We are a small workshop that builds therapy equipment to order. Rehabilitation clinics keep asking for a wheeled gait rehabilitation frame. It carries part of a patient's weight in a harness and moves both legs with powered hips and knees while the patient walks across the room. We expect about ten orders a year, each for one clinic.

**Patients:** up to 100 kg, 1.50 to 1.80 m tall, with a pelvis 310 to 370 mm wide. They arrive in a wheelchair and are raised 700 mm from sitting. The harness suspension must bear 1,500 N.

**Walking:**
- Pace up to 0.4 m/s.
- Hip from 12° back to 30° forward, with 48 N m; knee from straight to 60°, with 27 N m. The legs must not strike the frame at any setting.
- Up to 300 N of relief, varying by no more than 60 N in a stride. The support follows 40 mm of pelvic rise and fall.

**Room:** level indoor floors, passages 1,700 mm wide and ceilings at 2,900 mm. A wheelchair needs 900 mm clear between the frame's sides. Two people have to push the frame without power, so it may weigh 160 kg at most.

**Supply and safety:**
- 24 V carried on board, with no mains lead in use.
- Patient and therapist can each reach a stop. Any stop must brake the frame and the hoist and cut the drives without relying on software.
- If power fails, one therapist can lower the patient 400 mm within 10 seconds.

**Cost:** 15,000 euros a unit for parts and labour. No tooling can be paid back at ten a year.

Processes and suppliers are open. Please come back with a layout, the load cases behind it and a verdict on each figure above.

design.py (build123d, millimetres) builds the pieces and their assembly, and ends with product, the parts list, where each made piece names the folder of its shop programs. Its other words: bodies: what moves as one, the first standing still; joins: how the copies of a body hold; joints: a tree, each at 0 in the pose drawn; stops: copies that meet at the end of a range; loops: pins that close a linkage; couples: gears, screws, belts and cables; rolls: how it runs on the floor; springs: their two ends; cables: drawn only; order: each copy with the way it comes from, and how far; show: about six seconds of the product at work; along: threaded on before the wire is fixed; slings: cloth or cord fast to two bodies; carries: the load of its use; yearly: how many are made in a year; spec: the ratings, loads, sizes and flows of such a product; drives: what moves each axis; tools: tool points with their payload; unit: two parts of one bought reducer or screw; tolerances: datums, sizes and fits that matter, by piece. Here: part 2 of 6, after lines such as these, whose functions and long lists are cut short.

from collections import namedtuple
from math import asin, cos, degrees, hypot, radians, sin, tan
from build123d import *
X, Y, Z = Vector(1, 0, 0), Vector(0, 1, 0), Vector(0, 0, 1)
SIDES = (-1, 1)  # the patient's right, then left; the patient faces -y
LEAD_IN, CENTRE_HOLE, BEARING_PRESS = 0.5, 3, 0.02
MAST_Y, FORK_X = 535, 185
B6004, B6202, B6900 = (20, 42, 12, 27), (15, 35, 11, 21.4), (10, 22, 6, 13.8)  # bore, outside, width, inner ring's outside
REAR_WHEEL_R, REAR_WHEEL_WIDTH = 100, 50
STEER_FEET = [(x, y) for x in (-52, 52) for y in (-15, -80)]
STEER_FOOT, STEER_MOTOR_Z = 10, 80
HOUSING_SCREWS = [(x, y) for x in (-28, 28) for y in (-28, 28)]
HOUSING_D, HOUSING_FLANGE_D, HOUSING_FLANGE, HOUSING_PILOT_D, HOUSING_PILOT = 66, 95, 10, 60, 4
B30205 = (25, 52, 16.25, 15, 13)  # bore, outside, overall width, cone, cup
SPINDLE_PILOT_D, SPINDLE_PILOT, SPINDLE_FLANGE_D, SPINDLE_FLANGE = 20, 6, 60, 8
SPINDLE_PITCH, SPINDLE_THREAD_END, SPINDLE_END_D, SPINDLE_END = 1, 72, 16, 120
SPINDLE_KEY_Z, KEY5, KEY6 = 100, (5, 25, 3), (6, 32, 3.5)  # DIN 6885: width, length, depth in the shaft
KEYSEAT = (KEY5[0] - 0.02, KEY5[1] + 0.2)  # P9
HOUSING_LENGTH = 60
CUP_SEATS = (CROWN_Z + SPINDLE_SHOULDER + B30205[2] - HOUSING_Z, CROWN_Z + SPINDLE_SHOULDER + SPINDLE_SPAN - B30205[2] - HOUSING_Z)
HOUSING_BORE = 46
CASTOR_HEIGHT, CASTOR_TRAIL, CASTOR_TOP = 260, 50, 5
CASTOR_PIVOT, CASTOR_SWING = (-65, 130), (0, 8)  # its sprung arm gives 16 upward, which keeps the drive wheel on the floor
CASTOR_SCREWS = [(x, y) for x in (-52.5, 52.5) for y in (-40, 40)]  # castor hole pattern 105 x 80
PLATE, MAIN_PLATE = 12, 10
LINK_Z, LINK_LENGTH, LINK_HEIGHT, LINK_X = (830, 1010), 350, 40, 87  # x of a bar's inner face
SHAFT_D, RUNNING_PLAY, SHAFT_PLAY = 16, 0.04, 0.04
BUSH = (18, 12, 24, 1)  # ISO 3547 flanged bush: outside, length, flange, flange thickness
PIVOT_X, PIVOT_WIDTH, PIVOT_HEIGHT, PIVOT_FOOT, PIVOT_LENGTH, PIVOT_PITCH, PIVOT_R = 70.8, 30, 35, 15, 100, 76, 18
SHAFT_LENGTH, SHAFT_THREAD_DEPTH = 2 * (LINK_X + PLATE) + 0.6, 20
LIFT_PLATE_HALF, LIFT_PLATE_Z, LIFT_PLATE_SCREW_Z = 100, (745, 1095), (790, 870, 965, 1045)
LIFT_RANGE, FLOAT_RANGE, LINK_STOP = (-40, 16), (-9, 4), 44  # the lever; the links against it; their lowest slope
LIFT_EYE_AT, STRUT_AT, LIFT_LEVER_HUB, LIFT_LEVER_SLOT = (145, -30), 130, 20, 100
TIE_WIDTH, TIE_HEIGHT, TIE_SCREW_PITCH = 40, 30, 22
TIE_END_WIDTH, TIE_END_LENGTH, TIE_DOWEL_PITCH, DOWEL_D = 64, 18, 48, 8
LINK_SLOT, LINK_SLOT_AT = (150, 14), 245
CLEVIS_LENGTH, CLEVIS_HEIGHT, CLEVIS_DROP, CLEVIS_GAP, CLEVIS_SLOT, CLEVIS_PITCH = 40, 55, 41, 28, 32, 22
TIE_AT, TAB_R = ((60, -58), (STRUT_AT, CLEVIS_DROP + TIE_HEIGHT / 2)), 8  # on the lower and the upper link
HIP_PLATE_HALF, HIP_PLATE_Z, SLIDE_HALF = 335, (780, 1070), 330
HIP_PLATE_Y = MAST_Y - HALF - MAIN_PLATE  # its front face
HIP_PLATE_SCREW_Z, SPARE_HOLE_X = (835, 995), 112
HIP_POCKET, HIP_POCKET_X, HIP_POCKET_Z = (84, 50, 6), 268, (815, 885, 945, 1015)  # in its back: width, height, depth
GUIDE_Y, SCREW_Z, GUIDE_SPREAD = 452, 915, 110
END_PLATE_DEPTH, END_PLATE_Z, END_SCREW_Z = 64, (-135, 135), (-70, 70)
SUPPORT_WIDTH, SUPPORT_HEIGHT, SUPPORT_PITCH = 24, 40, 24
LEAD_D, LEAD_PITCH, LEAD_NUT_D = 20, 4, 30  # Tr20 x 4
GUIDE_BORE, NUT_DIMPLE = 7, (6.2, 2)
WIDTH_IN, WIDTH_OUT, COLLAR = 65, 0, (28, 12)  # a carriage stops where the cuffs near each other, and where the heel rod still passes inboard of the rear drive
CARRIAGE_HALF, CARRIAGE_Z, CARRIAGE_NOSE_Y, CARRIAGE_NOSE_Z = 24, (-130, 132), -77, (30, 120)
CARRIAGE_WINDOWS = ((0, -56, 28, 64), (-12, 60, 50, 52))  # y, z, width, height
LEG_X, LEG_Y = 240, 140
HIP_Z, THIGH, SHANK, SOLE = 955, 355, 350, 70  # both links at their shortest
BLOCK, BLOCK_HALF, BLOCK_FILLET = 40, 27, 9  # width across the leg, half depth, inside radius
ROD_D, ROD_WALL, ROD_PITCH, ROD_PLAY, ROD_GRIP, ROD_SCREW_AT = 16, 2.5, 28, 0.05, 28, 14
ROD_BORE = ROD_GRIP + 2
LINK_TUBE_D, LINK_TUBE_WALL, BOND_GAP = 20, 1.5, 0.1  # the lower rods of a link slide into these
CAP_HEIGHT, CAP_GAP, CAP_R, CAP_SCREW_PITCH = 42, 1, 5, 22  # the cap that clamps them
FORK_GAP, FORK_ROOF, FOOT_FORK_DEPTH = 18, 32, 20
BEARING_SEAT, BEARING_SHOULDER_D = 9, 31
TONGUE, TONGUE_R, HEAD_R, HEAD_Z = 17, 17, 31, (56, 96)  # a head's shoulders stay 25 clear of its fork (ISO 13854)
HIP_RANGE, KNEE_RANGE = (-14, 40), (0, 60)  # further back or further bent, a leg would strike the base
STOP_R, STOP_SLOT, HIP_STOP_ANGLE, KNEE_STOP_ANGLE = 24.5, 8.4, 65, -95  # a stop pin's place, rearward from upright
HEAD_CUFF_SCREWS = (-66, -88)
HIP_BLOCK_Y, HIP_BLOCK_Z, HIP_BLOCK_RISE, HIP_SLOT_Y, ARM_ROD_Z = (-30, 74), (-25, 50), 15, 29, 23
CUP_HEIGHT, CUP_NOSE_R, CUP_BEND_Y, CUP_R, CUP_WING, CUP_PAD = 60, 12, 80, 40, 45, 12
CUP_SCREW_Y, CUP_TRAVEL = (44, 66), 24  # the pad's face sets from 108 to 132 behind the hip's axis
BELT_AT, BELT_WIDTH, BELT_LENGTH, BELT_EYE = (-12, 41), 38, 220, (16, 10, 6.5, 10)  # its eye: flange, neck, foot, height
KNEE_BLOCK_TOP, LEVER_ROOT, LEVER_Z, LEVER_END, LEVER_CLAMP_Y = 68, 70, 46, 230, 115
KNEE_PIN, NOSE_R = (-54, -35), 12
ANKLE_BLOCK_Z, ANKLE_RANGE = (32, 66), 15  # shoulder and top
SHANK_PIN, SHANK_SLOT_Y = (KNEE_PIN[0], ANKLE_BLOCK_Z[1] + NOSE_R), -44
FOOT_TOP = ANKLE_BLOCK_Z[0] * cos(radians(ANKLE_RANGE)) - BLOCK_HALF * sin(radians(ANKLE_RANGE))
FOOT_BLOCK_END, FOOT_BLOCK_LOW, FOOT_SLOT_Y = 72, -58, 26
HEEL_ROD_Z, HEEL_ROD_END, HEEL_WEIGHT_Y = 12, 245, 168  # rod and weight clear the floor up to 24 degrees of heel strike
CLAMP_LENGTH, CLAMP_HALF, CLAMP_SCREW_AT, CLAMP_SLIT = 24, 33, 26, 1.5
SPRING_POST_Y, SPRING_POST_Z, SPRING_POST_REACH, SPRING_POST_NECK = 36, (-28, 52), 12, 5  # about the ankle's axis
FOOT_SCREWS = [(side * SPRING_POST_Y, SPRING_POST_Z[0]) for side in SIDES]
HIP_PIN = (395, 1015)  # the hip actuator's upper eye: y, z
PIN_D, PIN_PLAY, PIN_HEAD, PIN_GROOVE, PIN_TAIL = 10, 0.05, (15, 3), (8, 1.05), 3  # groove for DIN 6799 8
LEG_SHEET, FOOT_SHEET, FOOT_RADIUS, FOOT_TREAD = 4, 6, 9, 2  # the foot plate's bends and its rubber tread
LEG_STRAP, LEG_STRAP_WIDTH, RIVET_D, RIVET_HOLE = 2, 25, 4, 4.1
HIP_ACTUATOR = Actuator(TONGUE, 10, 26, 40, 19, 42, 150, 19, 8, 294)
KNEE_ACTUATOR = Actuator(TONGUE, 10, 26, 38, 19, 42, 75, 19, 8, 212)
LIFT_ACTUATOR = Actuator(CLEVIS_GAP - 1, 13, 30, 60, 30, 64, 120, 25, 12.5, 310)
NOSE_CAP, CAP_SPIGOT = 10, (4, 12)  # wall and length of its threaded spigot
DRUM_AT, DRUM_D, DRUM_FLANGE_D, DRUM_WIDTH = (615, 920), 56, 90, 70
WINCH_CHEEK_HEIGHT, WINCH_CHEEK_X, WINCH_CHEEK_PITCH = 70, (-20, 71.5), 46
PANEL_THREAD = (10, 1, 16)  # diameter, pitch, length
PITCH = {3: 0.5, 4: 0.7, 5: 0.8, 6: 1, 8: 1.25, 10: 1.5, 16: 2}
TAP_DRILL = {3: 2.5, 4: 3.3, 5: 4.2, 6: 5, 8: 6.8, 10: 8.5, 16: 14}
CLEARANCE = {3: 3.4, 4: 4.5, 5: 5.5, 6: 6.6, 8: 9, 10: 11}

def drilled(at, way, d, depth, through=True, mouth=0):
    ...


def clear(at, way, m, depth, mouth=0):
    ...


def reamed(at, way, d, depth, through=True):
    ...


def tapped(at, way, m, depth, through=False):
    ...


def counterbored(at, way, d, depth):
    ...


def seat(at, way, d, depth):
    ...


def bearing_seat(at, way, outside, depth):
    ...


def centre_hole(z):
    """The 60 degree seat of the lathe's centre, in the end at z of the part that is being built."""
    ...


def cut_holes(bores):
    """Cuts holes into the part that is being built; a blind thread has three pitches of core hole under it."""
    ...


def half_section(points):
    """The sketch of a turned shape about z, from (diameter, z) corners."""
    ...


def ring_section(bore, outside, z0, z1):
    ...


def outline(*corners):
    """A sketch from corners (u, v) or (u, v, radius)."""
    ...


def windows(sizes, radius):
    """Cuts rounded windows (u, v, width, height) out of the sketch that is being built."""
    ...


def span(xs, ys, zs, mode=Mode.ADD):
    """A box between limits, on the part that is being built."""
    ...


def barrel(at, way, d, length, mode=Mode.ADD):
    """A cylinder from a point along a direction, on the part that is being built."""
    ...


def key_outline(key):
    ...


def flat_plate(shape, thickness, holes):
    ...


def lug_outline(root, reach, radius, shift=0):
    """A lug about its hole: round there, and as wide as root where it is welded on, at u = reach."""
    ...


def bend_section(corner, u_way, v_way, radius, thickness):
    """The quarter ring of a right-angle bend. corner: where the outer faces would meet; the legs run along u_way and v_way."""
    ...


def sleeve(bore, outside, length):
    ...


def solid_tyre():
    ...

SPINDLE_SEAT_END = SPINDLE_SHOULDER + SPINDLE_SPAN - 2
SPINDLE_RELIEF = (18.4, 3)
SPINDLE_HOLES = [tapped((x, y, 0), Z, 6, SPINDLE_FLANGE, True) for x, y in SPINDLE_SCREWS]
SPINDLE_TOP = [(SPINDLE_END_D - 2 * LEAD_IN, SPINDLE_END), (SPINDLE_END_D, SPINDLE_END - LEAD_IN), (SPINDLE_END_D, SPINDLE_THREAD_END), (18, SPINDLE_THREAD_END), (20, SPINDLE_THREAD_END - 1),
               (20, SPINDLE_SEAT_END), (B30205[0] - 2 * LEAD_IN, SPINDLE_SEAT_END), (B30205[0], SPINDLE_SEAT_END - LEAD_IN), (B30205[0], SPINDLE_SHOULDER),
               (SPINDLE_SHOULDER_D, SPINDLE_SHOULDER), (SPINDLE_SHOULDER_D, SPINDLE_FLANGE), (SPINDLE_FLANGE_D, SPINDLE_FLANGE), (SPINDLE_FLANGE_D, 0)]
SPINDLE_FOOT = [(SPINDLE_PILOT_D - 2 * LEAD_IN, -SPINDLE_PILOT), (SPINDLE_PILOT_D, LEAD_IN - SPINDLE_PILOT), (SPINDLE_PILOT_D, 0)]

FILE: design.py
def make_spindle():
    """Pilot and flange for the crown, a seat for both cones, M20 x 1 for their nut, and a keyed end."""
    with BuildPart() as spindle:
        revolve(half_section([(0, SPINDLE_END), *SPINDLE_TOP, *reversed(SPINDLE_FOOT), (0, -SPINDLE_PILOT)]), Axis.Z)
        revolve(ring_section(SPINDLE_RELIEF[0], 22, SPINDLE_SEAT_END, SPINDLE_SEAT_END + SPINDLE_RELIEF[1]), Axis.Z, mode=Mode.SUBTRACT)
        extrude(Plane((SPINDLE_END_D / 2 - KEY5[2], 0, SPINDLE_KEY_Z), x_dir=Z, z_dir=X) * key_outline(KEYSEAT), KEY5[0], mode=Mode.SUBTRACT)
        cut_holes(SPINDLE_HOLES)
        centre_hole(SPINDLE_END)
    return spindle.part


SPINDLE_NUT = (32, 9)  # GUK 20 x 1


def make_spindle_nut():
    """Slotted bearing nut with a nylon ring."""
    with BuildPart() as nut:
        with BuildSketch():
            Circle(SPINDLE_NUT[0] / 2)
            Circle(10, mode=Mode.SUBTRACT)
            with PolarLocations(SPINDLE_NUT[0] / 2, 4):
                Rectangle(4, 4, mode=Mode.SUBTRACT)
        extrude(amount=SPINDLE_NUT[1])
    return nut.part


def make_spindle_key():
    with BuildPart() as key:
        extrude(key_outline(KEY5), KEY5[0])
    return key.part


HOUSING_FLANGE_Z = (HOUSING_LENGTH - HOUSING_PILOT - HOUSING_FLANGE, HOUSING_LENGTH - HOUSING_PILOT)
HOUSING_HOLES = [clear((x, y, HOUSING_FLANGE_Z[1]), -Z, 6, HOUSING_FLANGE) for x, y in HOUSING_SCREWS]


def make_steering_housing():
    low, high = HOUSING_FLANGE_Z
    with BuildPart() as housing:
        revolve(half_section([(HOUSING_BORE, 0), (HOUSING_D - 2 * LEAD_IN, 0), (HOUSING_D, LEAD_IN), (HOUSING_D, low), (HOUSING_FLANGE_D, low), (HOUSING_FLANGE_D, high), (HOUSING_PILOT_D, high),
                              (HOUSING_PILOT_D, HOUSING_LENGTH - LEAD_IN), (HOUSING_PILOT_D - 2 * LEAD_IN, HOUSING_LENGTH), (HOUSING_BORE, HOUSING_LENGTH)]), Axis.Z)
        cut_holes([bearing_seat((0, 0, 0), Z, B30205[1], CUP_SEATS[0]), bearing_seat((0, 0, HOUSING_LENGTH), -Z, B30205[1], HOUSING_LENGTH - CUP_SEATS[1]), *HOUSING_HOLES])
    return housing.part


def make_steering_cone():
    """Cone and rollers of a 30205; its back face is z = 0."""
    bore, _, overall, cone, cup = B30205
    with BuildPart() as ring:
        revolve(half_section([(bore, 0), (38, 0), (47.9, overall - cup), (47.9 - 0.5 * (cone - overall + cup), cone), (bore, cone)]), Axis.Z)
    return ring.part


def make_steering_cup():
    _, outside, overall, _, cup = B30205
    with BuildPart() as ring:
        revolve(half_section([(48, overall - cup), (outside, overall - cup), (outside, overall), (48 - 0.5 * cup, overall)]), Axis.Z)
    return ring.part


STEER_SLEEVE = (30, 5, 55)  # outside, from, to above the deck
STEER_BOX_Y = -95


def make_steering_gearbox():
    """Worm box on four feet; the origin is on the deck, on the steering axis."""
    with BuildPart() as box:
        extrude(Plane.XY.offset(3) * outline((-42, STEER_BOX_Y), (42, STEER_BOX_Y), (42, 15), (17, 40), (-17, 40), (-42, 15)), 127)
        chamfer(box.faces().sort_by(Axis.Z)[-1].edges(), 8)
        for y in {y for _, y in STEER_FEET}:
            for side in SIDES:
                span((side * 34, side * 62), (y - 10, y + 10), (0, STEER_FOOT))
        for y in (-62, -47, -32):  # cooling ribs
            span((-45, 45), (y - 2, y + 2), (25, 112))
        barrel((0, 0, STEER_SLEEVE[1] - 0.2), Z, STEER_SLEEVE[0] + 0.1, STEER_SLEEVE[2] - STEER_SLEEVE[1] + 0.4, Mode.SUBTRACT)
        barrel((0, 0, 0), Z, STEER_SLEEVE[0] - 6, STEER_SLEEVE[1], Mode.SUBTRACT)
        cut_holes([clear((x, y, STEER_FOOT), -Z, 6, STEER_FOOT) for x, y in STEER_FEET])
    return box.part


def make_steering_sleeve():
    with BuildPart() as hub:
        revolve(ring_section(SPINDLE_END_D, *STEER_SLEEVE), Axis.Z)
        span((0, 10.3), (-KEY5[0] / 2, KEY5[0] / 2), STEER_SLEEVE[1:], Mode.SUBTRACT)
    return hub.part


STEER_STAGE = 50


def make_steering_stage():
    with BuildPart() as stage:
        revolve(half_section([(0, 0), (80, 0), (86, 3), (86, STEER_STAGE - 3), (80, STEER_STAGE), (0, STEER_STAGE)]), Axis.Z)
    return stage.part


def make_steering_motor():
    with BuildPart() as motor:
        revolve(half_section([(0, 0), (80, 0), (80, 100), (76, 102), (76, 114), (64, 120), (0, 120)]), Axis.Z)
        hex_socket(120, 8, 12)  # for the hand crank
    return motor.part


CASTOR_RACE = (90, CASTOR_HEIGHT - 15)


def make_castor_top():
    with BuildPart() as top:
        with BuildSketch(Plane.XY.offset(CASTOR_HEIGHT)):
            RectangleRounded(135, 110, 12)
        extrude(amount=-CASTOR_TOP)
        barrel((0, 0, CASTOR_HEIGHT - 1), -Z, CASTOR_RACE[0], CASTOR_HEIGHT - 1 - CASTOR_RACE[1])
        barrel((0, 0, CASTOR_RACE[1]), -Z, 24, 12)
        barrel((0, 0, CASTOR_RACE[1] - 12), -Z, 36, 4)
        cut_holes([clear((x, y, CASTOR_HEIGHT), -Z, 8, CASTOR_TOP) for x, y in CASTOR_SCREWS])
    return top.part


CASTOR_CHEEK, CASTOR_GAP, CASTOR_PIN_D, CASTOR_STOP_AT = 4, REAR_WHEEL_WIDTH / 2 + 3, 12, 60
CASTOR_SPRING, CASTOR_SPRING_X, CASTOR_SPRING_Z = (3, 26), 52, (110, 190)  # wire and outside
CASTOR_ARM_WAY = (Vector(0, CASTOR_TRAIL, REAR_WHEEL_R) - Vector(0, *CASTOR_PIVOT)).normalized()


def castor_stop(angle):
    """Where the arm's stop pin stands."""
    return Vector(0, *CASTOR_PIVOT) + CASTOR_ARM_WAY.rotate(Axis.X, angle) * CASTOR_STOP_AT


def make_castor_fork():
    """Its cheeks carry the arm's pivot and the springs' upper seats; a hole in each limits the arm's swing."""
    (y, z), top, inside, seat_z = CASTOR_PIVOT, CASTOR_RACE[1] - 0.1, CASTOR_GAP + CASTOR_CHEEK + 0.5, CASTOR_SPRING_Z[1]
    low, high = (castor_stop(angle) for angle in CASTOR_SWING)
    with BuildPart() as fork:
        barrel((0, 0, top), -Z, CASTOR_RACE[0], 11.8)
        for side in SIDES:
            extrude(Plane.YZ.offset(side * (inside + CASTOR_CHEEK / 2)) * outline((-26, top - 6), (y - 20, z - 8, 12), (14, z - 42, 14), (24, seat_z - 10), (66, seat_z - 4), (66, seat_z + 8), (26, top - 6)), CASTOR_CHEEK / 2, both=True)
            span((side * inside, side * (CASTOR_SPRING_X + 15)), (CASTOR_TRAIL - 15, CASTOR_TRAIL + 15), (seat_z, seat_z + CASTOR_CHEEK))
        barrel((-inside - 8, y, z), X, CASTOR_PIN_D, 2 * inside + 16)
        barrel((low + high) / 2 - X * 50, X, CASTOR_PIN_D + (high - low).length, 100, Mode.SUBTRACT)
        barrel((0, 0, top), -Z, 24.1, 12, Mode.SUBTRACT)
    return fork.part


def make_castor_arm():
    """Two cheeks on the wheel's axle, whose ends carry the springs' lower seats."""
    pivot, axle = Vector(0, *CASTOR_PIVOT), Vector(0, CASTOR_TRAIL, REAR_WHEEL_R)
    with BuildPart() as arm:
        barrel(axle - X * CASTOR_SPRING_X, X, CASTOR_PIN_D, 2 * CASTOR_SPRING_X)
        for side in SIDES:
            with BuildSketch(Plane((pivot + axle) / 2 + X * side * (CASTOR_GAP + CASTOR_CHEEK / 2), x_dir=CASTOR_ARM_WAY, z_dir=X)):
                SlotCenterToCenter((axle - pivot).length, 28)
            extrude(amount=CASTOR_CHEEK / 2, both=True)
            barrel(castor_stop(0) + X * side * CASTOR_GAP, X * side, CASTOR_PIN_D, 2 * CASTOR_CHEEK + 2)
            barrel((side * CASTOR_SPRING_X, CASTOR_TRAIL, CASTOR_SPRING_Z[0]), -Z, CASTOR_SPRING[1] + 2, 8)
        barrel(pivot - X * 50, X, CASTOR_PIN_D + 0.1, 100, Mode.SUBTRACT)
    return arm.part


def make_castor_spring():
    wire, outside = CASTOR_SPRING
    return sleeve(outside - 2 * wire, outside, CASTOR_SPRING_Z[1] - CASTOR_SPRING_Z[0])


def make_castor_wheel():
    half, rim = REAR_WHEEL_WIDTH / 2, 2 * REAR_WHEEL_R - 50
    with BuildPart() as wheel:
        side = [(CASTOR_PIN_D + 0.1, half + 2.8), (36, half + 2.8), (44, 8), (rim - 24, 8), (rim - 16, half), (rim, half)]
        revolve(half_section(side + [(d, -z) for d, z in reversed(side)]), Axis.Z)
    return wheel.part


def make_castor_tyre():
    return solid_tyre()


# ================================================================ parallelogram
PIVOT_SCREWS = [(side * PIVOT_X, z + way * PIVOT_PITCH / 2) for side in SIDES for z in LINK_Z for way in SIDES]
# The two large plates are drawn upright: z and x as on the robot, with their front face at y = 0.
PIVOT_SCREW_HOLES = [clear((x, 0, z), Y, 8, MAIN_PLATE) for x, z in PIVOT_SCREWS]
LIFT_PLATE_HOLES = PIVOT_SCREW_HOLES + [clear((0, 0, z), Y, 10, MAIN_PLATE) for z in LIFT_PLATE_SCREW_Z]


def upright_outline(half, zs):
    return outline((-half, zs[0], 5), (half, zs[0], 5), (half, zs[1], 5), (-half, zs[1], 5))


def upright_plate(shape, holes):
    with BuildPart() as plate:
        extrude(Plane.XZ * shape, MAIN_PLATE, dir=Y)
        cut_holes(holes)
    return plate.part


def make_lift_plate():
    return upright_plate(upright_outline(LIFT_PLATE_HALF, LIFT_PLATE_Z), LIFT_PLATE_HOLES)


def milled_block(shape, width, holes):
    """A side outline (y, z), as wide as given about x = 0, with its holes."""
    with BuildPart() as block:
        extrude(Plane.YZ * shape, width / 2, both=True)
        cut_holes(holes)
    return block.part


PIVOT_BLOCK_HOLES = [reamed((PIVOT_WIDTH / 2, 0, 0), -X, SHAFT_D, PIVOT_WIDTH), tapped((0, PIVOT_R, 0), -Y, 6, PIVOT_R - 6, True),
                     *[tapped((0, -PIVOT_HEIGHT, side * PIVOT_PITCH / 2), Y, 8, PIVOT_FOOT, True) for side in SIDES]]


def pivot_block_outline():
    base, foot, end = -PIVOT_HEIGHT, PIVOT_FOOT - PIVOT_HEIGHT, PIVOT_LENGTH / 2
    with BuildSketch() as shape:
        add(outline((base, -end), (foot, -end, 3), (foot, -PIVOT_R, BLOCK_FILLET), (0, -PIVOT_R), (0, PIVOT_R), (foot, PIVOT_R, BLOCK_FILLET), (foot, end, 3), (base, end)))
        Circle(PIVOT_R)
    return shape.sketch


def make_pivot_block():
    return milled_block(pivot_block_outline(), PIVOT_WIDTH, PIVOT_BLOCK_HOLES)


LINK_SHAFT_HOLES = [tapped(Z * side * SHAFT_LENGTH / 2, Z * -side, 8, SHAFT_THREAD_DEPTH) for side in SIDES]


def make_link_shaft():
    with BuildPart() as shaft:
        Cylinder((SHAFT_D - SHAFT_PLAY) / 2, SHAFT_LENGTH)
        chamfer(shaft.edges().filter_by(GeomType.CIRCLE), LEAD_IN)
        cut_holes(LINK_SHAFT_HOLES)
    return shaft.part


def bar_holes(tie):
    return [*[reamed((x, 0, PLATE), -Z, BUSH[0], PLATE) for x in (0, LINK_LENGTH)], *[clear((tie[0] + side * TIE_SCREW_PITCH / 2, tie[1], PLATE), -Z, 8, PLATE) for side in SIDES],
            *[reamed((tie[0] + side * TIE_DOWEL_PITCH / 2, tie[1], PLATE), -Z, DOWEL_D, PLATE) for side in SIDES]]


LINK_BAR_HOLES, UPPER_BAR_HOLES = map(bar_holes, TIE_AT)


def bar_outline(*tab):
    with BuildSketch() as shape:
        with Locations((LINK_LENGTH / 2, 0)):
            SlotCenterToCenter(LINK_LENGTH, LINK_HEIGHT)
        add(outline(*tab))
        with Locations((LINK_SLOT_AT, 0)):
            SlotOverall(*LINK_SLOT, mode=Mode.SUBTRACT)
    return shape.sketch


def link_bar_outline():
    """The heel of the tab for its tie meets the lift plate at the links' lowest slope."""
    front, low = TIE_AT[0][0] + TIE_END_WIDTH / 2, TIE_AT[0][1] - TIE_HEIGHT / 2 - 2
    heel = (TAB_R - PIVOT_HEIGHT - (low + TAB_R) * sin(radians(LINK_STOP))) / cos(radians(LINK_STOP)) - TAB_R
    return bar_outline((heel, 0), (heel, low, TAB_R), (front + 4, low, TAB_R), (front + 10, 0))


def upper_bar_outline():
    at, high = TIE_AT[1][0], TIE_AT[1][1] + TIE_HEIGHT / 2 + 2
    half = TIE_END_WIDTH / 2 + 4
    return bar_outline((at + TIE_WIDTH, 0), (at + half, high, TAB_R), (at - half, high, TAB_R), (at - TIE_WIDTH, 0))


def make_link_bar():
    return flat_plate(link_bar_outline(), PLATE, LINK_BAR_HOLES)


def make_upper_bar():
    return flat_plate(upper_bar_outline(), PLATE, UPPER_BAR_HOLES)


LIFT_LEVER_HOLES = [reamed((BLOCK / 2, -forward, up), -X, d, BLOCK) for (forward, up), d in (((0, 0), BUSH[0]), (LIFT_EYE_AT, PIN_D), ((STRUT_AT, 0), PIN_D))]


def lift_lever_outline():
    """Its back is hollowed for the strut's can."""
    (eye, drop), hub = LIFT_EYE_AT, LIFT_LEVER_HUB
    corners = ((-hub, -hub, hub - 1), (LIFT_LEVER_SLOT, -hub - 2, 30), (eye - 12, drop - 15, 14), (eye + 21, drop - 15, 14), (STRUT_AT + 10, 14, 12), (STRUT_AT - 10, 14, 12),
               (LIFT_LEVER_SLOT + 2, -2, BLOCK_FILLET), (2 * hub, -2, BLOCK_FILLET), (hub / 2, hub, hub / 2), (-hub, hub, hub - 1))
    return outline(*[(-forward, up, radius) for forward, up, radius in corners])


def make_lift_lever():
    """The actuator sets it; the strut stands on it and carries the links, so the mast floats about the height that is set"""
    with BuildPart() as lever:
        add(milled_block(lift_lever_outline(), BLOCK, LIFT_LEVER_HOLES))
        span((-CLEVIS_GAP / 2, CLEVIS_GAP / 2), (-LINK_LENGTH, -LIFT_LEVER_SLOT), (-LINK_LENGTH, LINK_LENGTH), Mode.SUBTRACT)
    return lever.part


STRUT_EYE, STRUT_CAN, STRUT_PISTON, STRUT_ROD_D = (CLEVIS_GAP - 1, 11), (52, 26, 112), (45, 10, 60), 20  # width and radius; diameter, from, to; diameter, thickness, lowest place
STRUT_TANK, STRUT_PORT, STRUT_DRAWN = (54, -14, 140), Vector(56, 0, 90), LINK_Z[1] - LINK_Z[0]  # diameter, from, to; the hose's port on the tank's axis
STRUT_LENGTHS = [hypot(STRUT_AT * (1 - cos(radians(angle))), STRUT_DRAWN + STRUT_AT * sin(radians(angle))) for angle in FLOAT_RANGE]
STRUT_NIPPLE = STRUT_TANK[0] / 2 + 10
STRUT_TANK_RISE = 26  # the second tank stands that much higher, and lets the lower clevis pin pass


def strut_end(neck):
    """An eye at the origin, and a neck above it, on the part that is being built."""
    width, radius = STRUT_EYE
    barrel((-width / 2, 0, 0), X, 2 * radius, width)
    barrel((0, 0, 0), Z, STRUT_ROD_D, neck)
    cut_holes([drilled((width / 2, 0, 0), -X, PIN_D + 0.05, width)])


def make_float_strut():
    """An air spring, pumped up for each patient: 10 bar carry the mast, and each 100 N of relief takes 1.7 bar more. With the two tanks beside it, the relief changes by 42 N
    over 40 mm of pelvic movement at 300 N. If the legs give way, its piston lands on an oil cushion at the end of the bore, after 80 mm at most at the hips."""
    (can, low, high), (piston, thickness, floor), (tank, bottom, top) = STRUT_CAN, STRUT_PISTON, STRUT_TANK
    with BuildPart() as strut:
        barrel((STRUT_PORT.X, 0, bottom), Z, tank, top - bottom)
        fillet(strut.edges().filter_by(GeomType.CIRCLE), 6)
        add(Pos(-2 * STRUT_PORT.X, 0, STRUT_TANK_RISE) * strut.part)
        barrel(STRUT_PORT, Y, 10, STRUT_NIPPLE)
        span((-STRUT_PORT.X, STRUT_PORT.X), (-12, 12), (low + 4, floor - 4))
        barrel((0, 0, low), Z, can, high - low)
        strut_end(low)
        barrel((0, 0, floor), Z, piston + 0.1, STRUT_LENGTHS[1] - STRUT_LENGTHS[0] + thickness, Mode.SUBTRACT)
        barrel((0, 0, floor), Z, STRUT_ROD_D + 0.1, high - floor, Mode.SUBTRACT)
    return strut.part


def make_float_strut_rod():
    piston, thickness, floor = STRUT_PISTON
    with BuildPart() as rod:
        strut_end(STRUT_LENGTHS[0] - floor)
        barrel((0, 0, STRUT_LENGTHS[0] - floor), -Z, piston, thickness)
    return rod.part


def make_fill_valve():
    """Takes a shock pump with its gauge; z = 0 lies on its lug"""
    d, _, length = PANEL_THREAD
    with BuildPart() as valve:
        revolve(half_section([(0, -length), (d, -length), (d, 0), (16, 0), (16, 4), (7.7, 4), (7.7, 14), (10, 14), (10, 25), (8, 26), (0, 26)]), Axis.Z)
    return valve.part


LINK_TIE_HOLES = [*[tapped((side * LINK_X, way * TIE_SCREW_PITCH / 2, 0), X * -side, 8, 22) for side in SIDES for way in SIDES],
                  *[reamed((side * LINK_X, way * TIE_DOWEL_PITCH / 2, 0), X * -side, DOWEL_D, PLATE + 2, False) for side in SIDES for way in SIDES],
                  *[clear((0, side * CLEVIS_PITCH / 2, TIE_HEIGHT / 2), -Z, 8, TIE_HEIGHT) for side in SIDES]]


def link_tie_outline():
    neck = LINK_X - TIE_END_LENGTH
    end = [(neck, -TIE_WIDTH / 2, BLOCK_FILLET), (neck, -TIE_END_WIDTH / 2, 2), (LINK_X, -TIE_END_WIDTH / 2), (LINK_X, TIE_END_WIDTH / 2), (neck, TIE_END_WIDTH / 2, 2), (neck, TIE_WIDTH / 2, BLOCK_FILLET)]
    return outline(*end, *[(-x, -y, *radius) for x, y, *radius in end])


def make_link_tie():
    """Two dowels in each end carry its twist and its shear into the bars; the screws only hold the joint shut.
    The dowel holes are drilled and reamed through bar and tie together, and the three pieces of a link stay a set."""
    with BuildPart() as tie:
        extrude(link_tie_outline(), TIE_HEIGHT / 2, both=True)
        cut_holes(LINK_TIE_HOLES)
    return tie.part


LIFT_CLEVIS_HOLES = [reamed((BLOCK / 2, 0, 0), -X, PIN_D, BLOCK), *[tapped((0, side * CLEVIS_PITCH / 2, CLEVIS_DROP), -Z, 8, CLEVIS_HEIGHT - CLEVIS_SLOT, True) for side in SIDES]]
CLEVIS_ROOT = CLEVIS_DROP - CLEVIS_HEIGHT + CLEVIS_SLOT


def lift_clevis_outline():
    half, low = CLEVIS_LENGTH / 2, CLEVIS_DROP - CLEVIS_HEIGHT
    return outline((-half, low, 14), (half, low, 14), (half, CLEVIS_DROP), (-half, CLEVIS_DROP))


def make_lift_clevis():
    with BuildPart() as clevis:
        add(milled_block(lift_clevis_outline(), BLOCK, LIFT_CLEVIS_HOLES))
        span((-CLEVIS_GAP / 2, CLEVIS_GAP / 2), (-CLEVIS_LENGTH, CLEVIS_LENGTH), (-CLEVIS_HEIGHT, CLEVIS_ROOT), Mode.SUBTRACT)
    return clevis.part


def actuator_case(a):
    """Eye at the origin with its pin along x, tube along -z, motor beside it towards +x."""
    with BuildPart() as case:
        with BuildSketch(Plane.YZ):
            Circle(a.eye_r)
            Rectangle(2 * a.eye_r, a.neck, align=(Align.CENTER, Align.MAX))
        extrude(amount=a.eye / 2, both=True)
        with BuildSketch(Plane.XY.offset(-a.neck)):
            with Locations((a.offset / 2, 0)):
                RectangleRounded(a.offset + 2 * a.box_r, 2 * a.box_r, a.box_r - 4)
        extrude(amount=-a.box)
        with BuildSketch(Plane.XY.offset(-a.neck - a.box)):
            RectangleRounded(2 * a.tube_r - 1, 2 * a.tube_r - 1, a.tube_r - 4)
        extrude(amount=a.neck + a.box + NOSE_CAP - a.nose)
        barrel((a.offset, 0, -a.neck - a.box), -Z, 2 * a.box_r - 1, a.motor)
        barrel((0, 0, -a.neck - 2), -Z, 2 * a.rod_r + 0.1, a.nose, Mode.SUBTRACT)
        barrel((0, 0, NOSE_CAP - a.nose), Z, 2 * (a.rod_r + CAP_SPIGOT[0]), CAP_SPIGOT[1], Mode.SUBTRACT)
        cut_holes([drilled((a.eye / 2, 0, 0), -X, PIN_D + 0.05, a.eye)])
    return case.part


def actuator_cap(a):
    """The moulded nose that holds the rod's guide and wiper."""
    with BuildPart() as cap:
        with BuildSketch(Plane.XY.offset(-a.nose)):
            RectangleRounded(2 * a.tube_r, 2 * a.tube_r, a.tube_r - 4)
        extrude(amount=NOSE_CAP)
        chamfer(cap.faces().sort_by(Axis.Z)[0].edges(), 2)
        barrel((0, 0, NOSE_CAP - a.nose), Z, 2 * (a.rod_r + CAP_SPIGOT[0]), CAP_SPIGOT[1])
        barrel((0, 0, -a.nose), Z, 2 * a.rod_r + 0.1, NOSE_CAP + CAP_SPIGOT[1], Mode.SUBTRACT)
    return cap.part


def actuator_rod(a, length):
    """Eye at the origin, rod along +z."""
    with BuildPart() as rod:
        barrel((-a.eye / 2, 0, 0), X, 2 * a.eye_r, a.eye)
        barrel((0, 0, 0), Z, 2 * a.rod_r, length)
        cut_holes([drilled((a.eye / 2, 0, 0), -X, PIN_D + 0.05, a.eye)])
    return rod.part


def make_lift_actuator():
    return actuator_case(LIFT_ACTUATOR)


def make_lift_actuator_cap():
    return actuator_cap(LIFT_ACTUATOR)


def make_lift_actuator_rod():
    return actuator_rod(LIFT_ACTUATOR, 293)


def make_hip_actuator():
    return actuator_case(HIP_ACTUATOR)


def make_hip_actuator_cap():
    return actuator_cap(HIP_ACTUATOR)


def make_hip_actuator_rod():
    return actuator_rod(HIP_ACTUATOR, 279)


def make_knee_actuator():
    return actuator_case(KNEE_ACTUATOR)


def make_knee_actuator_cap():
    return actuator_cap(KNEE_ACTUATOR)


def make_knee_actuator_rod():
    return actuator_rod(KNEE_ACTUATOR, 203)


# ================================================================ hip plate and width slides
END_PLATE_X = SLIDE_HALF - PLATE / 2
END_SCREWS = [(side * END_PLATE_X, SCREW_Z + z) for side in SIDES for z in END_SCREW_Z]
GUIDE_Z = [SCREW_Z + side * GUIDE_SPREAD for side in SIDES]
SUPPORT_SCREWS = [(0, z + side * SUPPORT_PITCH / 2) for z in GUIDE_Z for side in SIDES]
WINCH_CHEEK_SCREWS = [(x + PLATE / 2, DRUM_AT[1] + side * WINCH_CHEEK_PITCH / 2) for x in WINCH_CHEEK_X for side in SIDES]
FORK_SCREWS = [(side * FORK_X, z) for side in SIDES for z in HIP_PLATE_SCREW_Z]
GUIDE_REACH = HIP_PLATE_Y - GUIDE_Y
HIP_PLATE_HOLES = [*PIVOT_SCREW_HOLES, *[clear((x, 0, z), Y, 6, MAIN_PLATE) for x, z in END_SCREWS + SUPPORT_SCREWS + WINCH_CHEEK_SCREWS],
                   *[clear((x, 0, z), Y, 10, MAIN_PLATE) for x, z in FORK_SCREWS],
                   *[clear((side * SPARE_HOLE_X, 0, z + way * PIVOT_PITCH / 2), Y, 8, MAIN_PLATE) for side in SIDES for z in LINK_Z for way in SIDES]]


def hip_plate_pockets():
    """Outboard of the fork's legs, with a rib to each screw of the end plates."""
    with BuildSketch(Plane.XZ.offset(-MAIN_PLATE)) as pockets:
        with Locations(*[(side * HIP_POCKET_X, z) for side in SIDES for z in HIP_POCKET_Z]):
            RectangleRounded(*HIP_POCKET[:2], 10)
    return pockets.sketch


def make_hip_plate():
    with BuildPart() as plate:
        add(upright_plate(upright_outline(HIP_PLATE_HALF, HIP_PLATE_Z), HIP_PLATE_HOLES))
        extrude(hip_plate_pockets(), HIP_POCKET[2], dir=-Y, mode=Mode.SUBTRACT)
    return plate.part


END_PLATE_FRONT = GUIDE_REACH - END_PLATE_DEPTH
END_PLATE_HOLES = [reamed((0, 0, PLATE), -Z, BUSH[0], PLATE), *[reamed((0, side * GUIDE_SPREAD, PLATE), -Z, SHAFT_D + 0.02, PLATE) for side in SIDES],
                   *[tapped((GUIDE_REACH, z, PLATE / 2), -X, 6, 17) for z in END_SCREW_Z],
                   *[tapped((END_PLATE_FRONT, side * GUIDE_SPREAD, PLATE / 2), X, 6, -END_PLATE_FRONT - 6, True) for side in SIDES]]


def end_plate_outline(stock=0):
    """Its foot is milled square."""
    return outline((END_PLATE_FRONT, END_PLATE_Z[0], 8), (GUIDE_REACH + stock, END_PLATE_Z[0]), (GUIDE_REACH + stock, END_PLATE_Z[1]), (END_PLATE_FRONT, END_PLATE_Z[1], 8))


def make_end_plate():
    return flat_plate(end_plate_outline(), PLATE, END_PLATE_HOLES)


ROD_SUPPORT_HOLES = [reamed((SUPPORT_WIDTH / 2, 0, 0), -X, SHAFT_D + 0.05, SUPPORT_WIDTH), *[tapped((0, GUIDE_REACH, side * SUPPORT_PITCH / 2), -Y, 6, 17) for side in SIDES]]


def rod_support_outline():
    half = SUPPORT_HEIGHT / 2
    return outline((-16, -half, 10), (GUIDE_REACH, -half), (GUIDE_REACH, half), (-16, half, 10))


def make_rod_support():
    return milled_block(rod_support_outline(), SUPPORT_WIDTH, ROD_SUPPORT_HOLES)


def make_guide_rod():
    with BuildPart() as rod:
        revolve(ring_section(GUIDE_BORE, SHAFT_D, -SLIDE_HALF, SLIDE_HALF), Axis.Z)
    return rod.part


LEAD_HALF = SLIDE_HALF - PLATE - BUSH[3] - 0.2
HANDWHEEL_X, HANDWHEEL_HUB = SLIDE_HALF + 0.5, 18


def make_lead_screw():
    """Tr20 x 4, right-hand on one half and left-hand on the other, with 16 mm journals and a flat for the handwheel."""
    end, tail = HANDWHEEL_X + HANDWHEEL_HUB, SLIDE_HALF
    with BuildPart() as screw:
        revolve(half_section([(0, -tail), (SHAFT_D, -tail), (SHAFT_D, -LEAD_HALF), (LEAD_D, -LEAD_HALF), (LEAD_D, LEAD_HALF), (SHAFT_D, LEAD_HALF), (SHAFT_D, end), (0, end)]), Axis.Z)
        span((SHAFT_D / 2 - 1, SHAFT_D), (-SHAFT_D, SHAFT_D), (HANDWHEEL_X + 2, end), Mode.SUBTRACT)
    return screw.part


def make_lead_nut():
    """Its set screw stands in a dimple, and so keeps it from turning and from sliding."""
    with BuildPart() as nut:
        revolve(ring_section(LEAD_D + 0.1, LEAD_NUT_D, 0, BLOCK), Axis.Z)
        barrel((LEAD_NUT_D / 2, 0, BLOCK / 2), -X, *NUT_DIMPLE, Mode.SUBTRACT)
    return nut.part


def make_handwheel():
    """Disc handwheel with a fixed grip and a set screw in its hub."""
    with BuildPart() as wheel:
        revolve(half_section([(SHAFT_D, 0), (34, 0), (34, 13), (58, 15), (62, 12), (70, 12), (74, 15), (74, 21), (70, 24), (62, 24), (58, 20), (SHAFT_D, HANDWHEEL_HUB)]), Axis.Z)
        barrel((0, 31, 20), Z, 8, 12)
        barrel((0, 31, 32), Z, 14, 34)
        cut_holes([tapped((17, 0, 7), -X, 6, 11, True)])
    return wheel.part


COLLAR_X = (LEG_X - WIDTH_IN - BLOCK / 2 - BUSH[3] - COLLAR[1], LEG_X + WIDTH_OUT + BLOCK / 2 + BUSH[3])


def make_stop_collar():
    with BuildPart() as collar:
        revolve(ring_section(SHAFT_D, COLLAR[0], 0, COLLAR[1]), Axis.Z)
        cut_holes([tapped((COLLAR[0] / 2, 0, COLLAR[1] / 2), -X, 6, 8, True)])
    return collar.part


# ================================================================ legs
# The blocks are the same for both legs. Each is drawn about its joint's axis, as it stands on the robot.
ROD_OFFSETS = [side * ROD_PITCH / 2 for side in SIDES]
SINK = (10, 6)  # counterbore for the M5 cross screws


def cross_screw(at, thread_depth):
    return [counterbored(at - X * BLOCK / 2, X, *SINK), clear(at - X * BLOCK / 2, X, 5, (BLOCK - CLAMP_SLIT) / 2), tapped(at + X * BLOCK / 2, -X, 5, thread_depth, True)]


def rod_socket(mouth, way, d):
    """A reamed bore for a link rod, which is bonded in it, and the cross screw that pins it."""
    return [reamed(mouth, way, d + ROD_PLAY, ROD_BORE, False), *cross_screw(Vector(mouth) + way * ROD_SCREW_AT, BLOCK / 2 - 6)]


def sockets(mouths, d=ROD_D):
    return [bore for mouth, way in mouths for bore in rod_socket(mouth, way, d)]


def both_sides(y, z, m, depth):
    """A thread from each side, so that the block serves the left leg and the right."""
    threads = [tapped((side * BLOCK / 2, y, z), X * -side, m, depth) for side in SIDES]
    if depth + 4 * PITCH[m] < BLOCK / 2:
        return threads
    return [drilled((BLOCK / 2, y, z), -X, TAP_DRILL[m], BLOCK), *[bore._replace(kind="thread") for bore in threads]]


BEARING_SEATS = [counterbored((BLOCK / 2, 0, 0), -X, BEARING_SHOULDER_D, BLOCK), *[bearing_seat((side * BLOCK / 2, 0, 0), X * -side, B6202[1], BEARING_SEAT) for side in SIDES]]


def fork_slot(z0, z1, y):
    """The gap between a fork's cheeks: open to the front, and round where it ends behind y."""
    with BuildSketch(Plane.XY.offset(z0)) as gap:
        with Locations((0, y - 60)):
            SlotCenterToCenter(120, FORK_GAP, rotation=90)
    extrude(gap.sketch, z1 - z0, mode=Mode.SUBTRACT)


def tongue_steps(z):
    """Thins the end that lies on the axis' side of z to a tongue."""
    for side in SIDES:
        span((side * TONGUE / 2, side * BLOCK), (-BLOCK, BLOCK), (z, -z), Mode.SUBTRACT)


TONGUE_HOLES = [reamed((TONGUE / 2, 0, 0), -X, B6202[0], TONGUE)]

CARRIAGE_MOUTHS = [((0, CARRIAGE_NOSE_Y, HIP_Z + ARM_ROD_Z + z - SCREW_Z), Y) for z in ROD_OFFSETS]
CARRIAGE_HOLES = [*[reamed((BLOCK / 2, 0, side * GUIDE_SPREAD), -X, BUSH[0], BLOCK) for side in SIDES], seat((BLOCK / 2, 0, 0), -X, LEAD_NUT_D, BLOCK),
                  tapped((0, -CARRIAGE_HALF, 0), Y, 6, CARRIAGE_HALF - 13, True), *sockets(CARRIAGE_MOUTHS), *both_sides(HIP_PIN[0] - GUIDE_Y, HIP_PIN[1] - SCREW_Z, 8, 16)]


def carriage_outline():
    half, (low, high), (under, over) = CARRIAGE_HALF, CARRIAGE_Z, CARRIAGE_NOSE_Z
    with BuildSketch() as shape:
        add(outline((-half, low, 5), (half, low, 5), (half, high, 5), (-half, high), (-half - 12, over, 10), (CARRIAGE_NOSE_Y, over, 5), (CARRIAGE_NOSE_Y, under, 5), (-half, under, 10)))
        windows(CARRIAGE_WINDOWS, 10)
    return shape.sketch


def make_carriage():
    return milled_block(carriage_outline(), BLOCK, CARRIAGE_HOLES)


HIP_MOUTHS = [((0, HIP_BLOCK_Y[1], ARM_ROD_Z + z), -Y) for z in ROD_OFFSETS]
HIP_STOP_AT, KNEE_STOP_AT = (Z.rotate(Axis.X, -angle) * STOP_R for angle in (HIP_STOP_ANGLE, KNEE_STOP_ANGLE))

HIP_BLOCK_HOLES = [*BEARING_SEATS, *sockets(HIP_MOUTHS), reamed(HIP_STOP_AT + X * BLOCK / 2, -X, DOWEL_D, BLOCK),
                   *[bore for y, z in (BELT_AT, *[(y, ARM_ROD_Z) for y in CUP_SCREW_Y]) for bore in both_sides(y, z, 6, 15)]]


def hip_block_outline():
    """Its cheeks are round below the axis, and cover the slots of the link head at every angle."""
    (front, back), (low, high) = HIP_BLOCK_Y, HIP_BLOCK_Z
    bend = -low * tan(radians(HIP_BLOCK_RISE / 2))
    return outline((front, low, -low), (bend, low, -low), (back, low + (back - bend) * tan(radians(HIP_BLOCK_RISE))), (back, high, 3), (front, high, 3))


def make_hip_block():
    with BuildPart() as block:
        add(milled_block(hip_block_outline(), BLOCK, HIP_BLOCK_HOLES))
        fork_slot(HIP_BLOCK_Z[0], FORK_ROOF, HIP_SLOT_Y)
    return block.part


CUP_SLOT_Y, CUP_PAD_SLOT = (CUP_SCREW_Y[0] - CUP_TRAVEL, CUP_SCREW_Y[1]), 13
CUP_CENTRE = (LEG_SHEET + CUP_R, CUP_BEND_Y)


def cup_side(slot):
    front, back = CUP_SLOT_Y
    with BuildSketch() as shape:
        with Locations((front, 0)):
            add(lug_outline(CUP_HEIGHT, CUP_BEND_Y - front, CUP_NOSE_R))
        with Locations(((front + back) / 2, 0)):
            SlotCenterToCenter(back - front, slot, mode=Mode.SUBTRACT)
    return shape.sketch


def cup_wing():
    half = CUP_HEIGHT / 2
    return outline((0, -half), (CUP_WING, -half, 20), (CUP_WING, half, 20), (0, half))


def cup_shell(radius, thickness, slot):
    """A side that lies along the hip block, whose inner face is x = 0, a quarter round, and a wing behind the pelvis."""
    (x, y), outer = CUP_CENTRE, radius + thickness
    with BuildPart() as shell:
        extrude(Plane.YZ.offset(x - outer) * cup_side(slot), thickness, dir=X)
        extrude(bend_section((x - outer, y + outer), 1, -1, radius, thickness), CUP_HEIGHT / 2, both=True)
        extrude(Pos(x, y + radius) * (Plane.XZ * cup_wing()), thickness, dir=Y)
    return shell.part


def make_pelvis_cup():
    """The belt draws the pelvis into the two cups, which are set in their slots so that the wearer's hips lie on the axes. Turned over, it serves the other side"""
    return cup_shell(CUP_R, LEG_SHEET, CLEARANCE[6])


def make_pelvis_pad():
    return cup_shell(CUP_R - CUP_PAD, CUP_PAD, CUP_PAD_SLOT)


def make_pelvis_belt():
    """One half, hanging open from its eye; z = 0 is the hip block's inner face. Closed, it runs forward round the pelvis"""
    _, neck, foot, _ = BELT_EYE
    with BuildPart() as belt:
        with BuildSketch(Plane.XY.offset(foot)):
            Circle(BELT_WIDTH / 2)
            Rectangle(BELT_LENGTH, BELT_WIDTH, align=(Align.MAX, Align.CENTER))
            Circle(neck / 2, mode=Mode.SUBTRACT)
        extrude(amount=LEG_STRAP)
    return belt.part


def make_pelvis_belt_eye():
    """The screw clamps it; the webbing swivels on its neck, clear of the joint's pin."""
    flange, neck, foot, height = BELT_EYE
    with BuildPart() as eye:
        revolve(half_section([(CLEARANCE[6], 0), (flange, 0), (flange, foot), (neck, foot), (neck, foot + LEG_STRAP), (flange, foot + LEG_STRAP), (flange, height), (CLEARANCE[6], height)]), Axis.Z)
    return eye.part


def belt_end(length, thickness, window):
    """A half of the buckle; it holds the last 10 of the webbing."""
    middle, root = BELT_EYE[2] + LEG_STRAP / 2, 10 - BELT_LENGTH
    with BuildPart() as end:
        with BuildSketch(Plane.XY.offset(middle)):
            with Locations((root - length / 2, 0)):
                RectangleRounded(length, BELT_WIDTH + 8, 6)
            windows([(root - length + 18, 0, *window)], 3)
        extrude(amount=thickness / 2, both=True)
        span((-BELT_LENGTH, root), (-BELT_WIDTH / 2, BELT_WIDTH / 2), (BELT_EYE[2], BELT_EYE[2] + LEG_STRAP), Mode.SUBTRACT)
    return end.part


def make_pelvis_buckle():
    return belt_end(58, 12, (18, 26))


def make_pelvis_tongue():
    return belt_end(48, 5, (14, 18))


HEAD_MOUTHS = [((0, y, -HEAD_Z[1]), Z) for y in ROD_OFFSETS]
LINK_HEAD_HOLES = [*TONGUE_HOLES, *sockets(HEAD_MOUTHS, LINK_TUBE_D), *[bore for z in HEAD_CUFF_SCREWS for bore in both_sides(0, z, 5, 12)]]
STOP_ARCS = ((HIP_STOP_ANGLE - HIP_RANGE[1], HIP_STOP_ANGLE - HIP_RANGE[0]), (KNEE_STOP_ANGLE + KNEE_RANGE[0], KNEE_STOP_ANGLE + KNEE_RANGE[1]))


def link_head_outline():
    neck, end = HEAD_Z
    with BuildSketch() as shape:
        add(outline((-TONGUE_R, 0), (-TONGUE_R, -neck, BLOCK_FILLET), (-BLOCK_HALF, -neck), (-BLOCK_HALF, -end, 2), (BLOCK_HALF, -end, 2), (BLOCK_HALF, -neck), (TONGUE_R, -neck, BLOCK_FILLET), (TONGUE_R, 0)))
        Circle(HEAD_R)
        fillet(shape.vertices().filter_by_position(Axis.Y, -HEAD_R, -TONGUE_R), BLOCK_FILLET)
    return shape.sketch


def stop_slot(first, last):
    """The way of a stop pin between two angles, at which it meets the slot's ends."""
    play = degrees((STOP_SLOT - DOWEL_D) / 2 / STOP_R)
    with BuildSketch() as slot:
        SlotArc(Edge.make_circle(STOP_R, start_angle=90 - last + play, end_angle=90 - first - play), STOP_SLOT)
    return slot.sketch


def make_link_head():
    """The upper end of a thigh or a shank. The fork's stop pin runs in one of its two slots, out of a finger's reach: the rear one at the hip, the front one at the knee."""
    with BuildPart() as head:
        extrude(Plane.YZ * link_head_outline(), BLOCK / 2, both=True)
        tongue_steps(-HEAD_Z[0])
        for arc in STOP_ARCS:
            extrude(Plane.YZ * stop_slot(*arc), TONGUE, both=True, mode=Mode.SUBTRACT)
        cut_holes(LINK_HEAD_HOLES)
    return head.part


# A link's length is set at its clamp block: two tubes are bonded into its top, and the two lower rods slide through it, under a cap with two screws.
LINK_CLAMP_HEIGHT = CAP_HEIGHT + ROD_GRIP
CAP_SCREW_Z, CAP_SINK = [(CAP_HEIGHT + side * CAP_SCREW_PITCH) / 2 for side in SIDES], (11, 6.5)


def link_clamp_holes(low):
    mouths = [(0, y, low + LINK_CLAMP_HEIGHT) for y in ROD_OFFSETS]
    return [*[reamed(at, -Z, ROD_D + ROD_PLAY, LINK_CLAMP_HEIGHT + 2)._replace(mouth=0) for at in mouths],
            *[counterbored(at, -Z, LINK_TUBE_D + BOND_GAP, ROD_GRIP)._replace(mouth=LINK_TUBE_D + 2 * LEAD_IN) for at in mouths],
            *[tapped((BLOCK / 2, 0, low + z), -X, 6, BLOCK / 2, True) for z in CAP_SCREW_Z]]


def cap_room(low, closed):
    """The step for the cap, open below and to one side; closed is the side, in y, on which the block goes on."""
    edge, top = closed * (BLOCK_HALF + 1), low + CAP_HEIGHT
    return outline((-edge - closed * CAP_R, low - BLOCK_FILLET), (edge, low - BLOCK_FILLET), (edge, top, CAP_R), (-edge - closed * CAP_R, top))


def link_clamp(shape, low, closed, holes):
    with BuildPart() as block:
        add(milled_block(shape, BLOCK, holes))
        extrude(Plane.YZ * cap_room(low, closed), BLOCK / 2, dir=-X, mode=Mode.SUBTRACT)
    return block.part


LEVER_MOUTHS = [((0, LEVER_ROOT, LEVER_Z + z), -Y) for z in ROD_OFFSETS]
THIGH_CLAMP_HOLES = link_clamp_holes(KNEE_BLOCK_TOP) + sockets(LEVER_MOUTHS)


def thigh_clamp_outline():
    """A boss behind it carries the hip actuator's lever, which so stays where it is at every length."""
    low, top = KNEE_BLOCK_TOP, KNEE_BLOCK_TOP + LINK_CLAMP_HEIGHT
    return outline((-BLOCK_HALF, low, 2), (BLOCK_HALF + 1, low, BLOCK_FILLET), (BLOCK_HALF + 1, LEVER_Z - BLOCK_HALF, 2), (LEVER_ROOT, LEVER_Z - BLOCK_HALF, 3), (LEVER_ROOT, LEVER_Z + BLOCK_HALF, 3),
                   (BLOCK_HALF, low + ROD_GRIP, BLOCK_FILLET), (BLOCK_HALF, top, 2), (-BLOCK_HALF, top, 2))


def make_thigh_clamp():
    return link_clamp(thigh_clamp_outline(), KNEE_BLOCK_TOP, 1, THIGH_CLAMP_HOLES)


SHANK_CLAMP_HOLES = [*link_clamp_holes(ANKLE_BLOCK_Z[1]), reamed((BLOCK / 2, *SHANK_PIN), -X, PIN_D, BLOCK)]


def shank_clamp_outline():
    """A nose in front of it carries the knee actuator's eye."""
    (y, z), low = SHANK_PIN, ANKLE_BLOCK_Z[1]
    top = low + LINK_CLAMP_HEIGHT
    return outline((y - NOSE_R, low, 10), (BLOCK_HALF, low, 2), (BLOCK_HALF, top, 2), (-BLOCK_HALF, top, 2), (-BLOCK_HALF, z + NOSE_R + 6, BLOCK_FILLET), (y - NOSE_R, z + NOSE_R, 10))


def make_shank_clamp():
    with BuildPart() as block:
        add(link_clamp(shank_clamp_outline(), ANKLE_BLOCK_Z[1], -1, SHANK_CLAMP_HOLES))
        fork_slot(ANKLE_BLOCK_Z[1], ANKLE_BLOCK_Z[1] + CAP_HEIGHT, SHANK_SLOT_Y)
    return block.part


CLAMP_CAP_HOLES = [bore for z in CAP_SCREW_Z for bore in (counterbored((-BLOCK / 2, 0, z), X, *CAP_SINK), clear((-BLOCK / 2, 0, z), X, 6, BLOCK / 2 - CAP_GAP))]


def clamp_cap_outline():
    with BuildSketch() as shape:
        with Locations((0, CAP_HEIGHT / 2)):
            RectangleRounded(2 * BLOCK_HALF, CAP_HEIGHT - 1, CAP_R)
    return shape.sketch


def make_clamp_cap():
    """It lies on the two rods, with a gap to the block; z = 0 is the block's underside."""
    with BuildPart() as cap:
        extrude(Plane.YZ.offset(-CAP_GAP) * clamp_cap_outline(), BLOCK / 2 - CAP_GAP, dir=-X)
        cut_holes([*CLAMP_CAP_HOLES, *[drilled((0, y, 0), Z, ROD_D, CAP_HEIGHT) for y in ROD_OFFSETS]])
    return cap.part


KNEE_MOUTHS = [((0, y, KNEE_BLOCK_TOP), -Z) for y in ROD_OFFSETS]
KNEE_BLOCK_HOLES = [*BEARING_SEATS, *sockets(KNEE_MOUTHS), reamed((BLOCK / 2, *KNEE_PIN), -X, PIN_D, BLOCK), reamed(KNEE_STOP_AT + X * BLOCK / 2, -X, DOWEL_D, BLOCK)]


def knee_block_outline():
    """The fork, and a nose that reaches forward and down to the knee actuator's eye. The notch behind it takes the actuator's gearbox when the knee is bent."""
    y, z = KNEE_PIN
    return outline((BLOCK_HALF, KNEE_BLOCK_TOP, BLOCK_FILLET), (-BLOCK_HALF, KNEE_BLOCK_TOP, 2), (-BLOCK_HALF, FORK_ROOF - 4, 10), (y - NOSE_R, -10, 15), (y - NOSE_R, z - NOSE_R, NOSE_R - 1),
                   (y + 9, z - NOSE_R, 5), (-30, -14, BLOCK_FILLET), (-14, -BLOCK_HALF, 20), (BLOCK_HALF, -BLOCK_HALF, BLOCK_HALF))


def make_knee_block():
    with BuildPart() as block:
        add(milled_block(knee_block_outline(), BLOCK, KNEE_BLOCK_HOLES))
        span((-FORK_GAP / 2, FORK_GAP / 2), (-100, 100), (-100, FORK_ROOF), Mode.SUBTRACT)
    return block.part


ANKLE_MOUTHS = [((0, y, ANKLE_BLOCK_Z[1]), -Z) for y in ROD_OFFSETS]
ANKLE_BLOCK_HOLES = [*TONGUE_HOLES, *sockets(ANKLE_MOUTHS), *[bore for side in SIDES for bore in both_sides(side * SPRING_POST_Y, SPRING_POST_Z[1], 6, 12)]]


def ankle_block_outline():
    """An ear on each side carries a spring."""
    (neck, top), ear = ANKLE_BLOCK_Z, SPRING_POST_Y + 9
    half = [(TONGUE_R, 0), (TONGUE_R, neck, BLOCK_FILLET), (BLOCK_HALF, neck), (ear, SPRING_POST_Z[1] - 8, 5), (ear, top, 9)]
    with BuildSketch() as shape:
        add(outline(*half, *[(-y, *rest) for y, *rest in reversed(half)]))
        Circle(TONGUE_R)
    return shape.sketch


def make_ankle_block():
    with BuildPart() as block:
        extrude(Plane.YZ * ankle_block_outline(), BLOCK / 2, both=True)
        tongue_steps(ANKLE_BLOCK_Z[0])
        cut_holes(ANKLE_BLOCK_HOLES)
    return block.part


FOOT_MOUTHS = [((0, FOOT_BLOCK_END, HEEL_ROD_Z), -Y)]
FOOT_BLOCK_HOLES = [*BEARING_SEATS, *sockets(FOOT_MOUTHS), *[bore for y, z in FOOT_SCREWS for bore in both_sides(y, z, 6, 16)]]


def foot_block_outline():
    """Its top meets the ankle block's shoulders at both ends of the ankle's range; its keel backs the foot plate down to the bend."""
    ear, under = SPRING_POST_Y + 8, SPRING_POST_Z[0] - 7
    return outline((-ear, FOOT_TOP, 6), (-ear, under, 6), (-14, FOOT_BLOCK_LOW, 6), (14, FOOT_BLOCK_LOW, 6), (ear, under, 6), (FOOT_BLOCK_END, 0, 3), (FOOT_BLOCK_END, FOOT_TOP, 3))


def make_foot_block():
    with BuildPart() as block:
        add(milled_block(foot_block_outline(), BLOCK, FOOT_BLOCK_HOLES))
        fork_slot(-FOOT_FORK_DEPTH, FOOT_TOP, FOOT_SLOT_Y)
    return block.part


ROD_CLAMP_HOLES = [*[reamed((0, CLAMP_LENGTH / 2, z), -Y, ROD_D + ROD_PLAY, CLAMP_LENGTH) for z in ROD_OFFSETS], *both_sides(0, 0, 8, 16),
                   *[bore for side in SIDES for bore in cross_screw(Z * side * CLAMP_SCREW_AT, (BLOCK - CLAMP_SLIT) / 2)]]


def rod_clamp_outline():
    with BuildSketch() as shape:
        RectangleRounded(BLOCK, 2 * CLAMP_HALF, 4)
    return shape.sketch
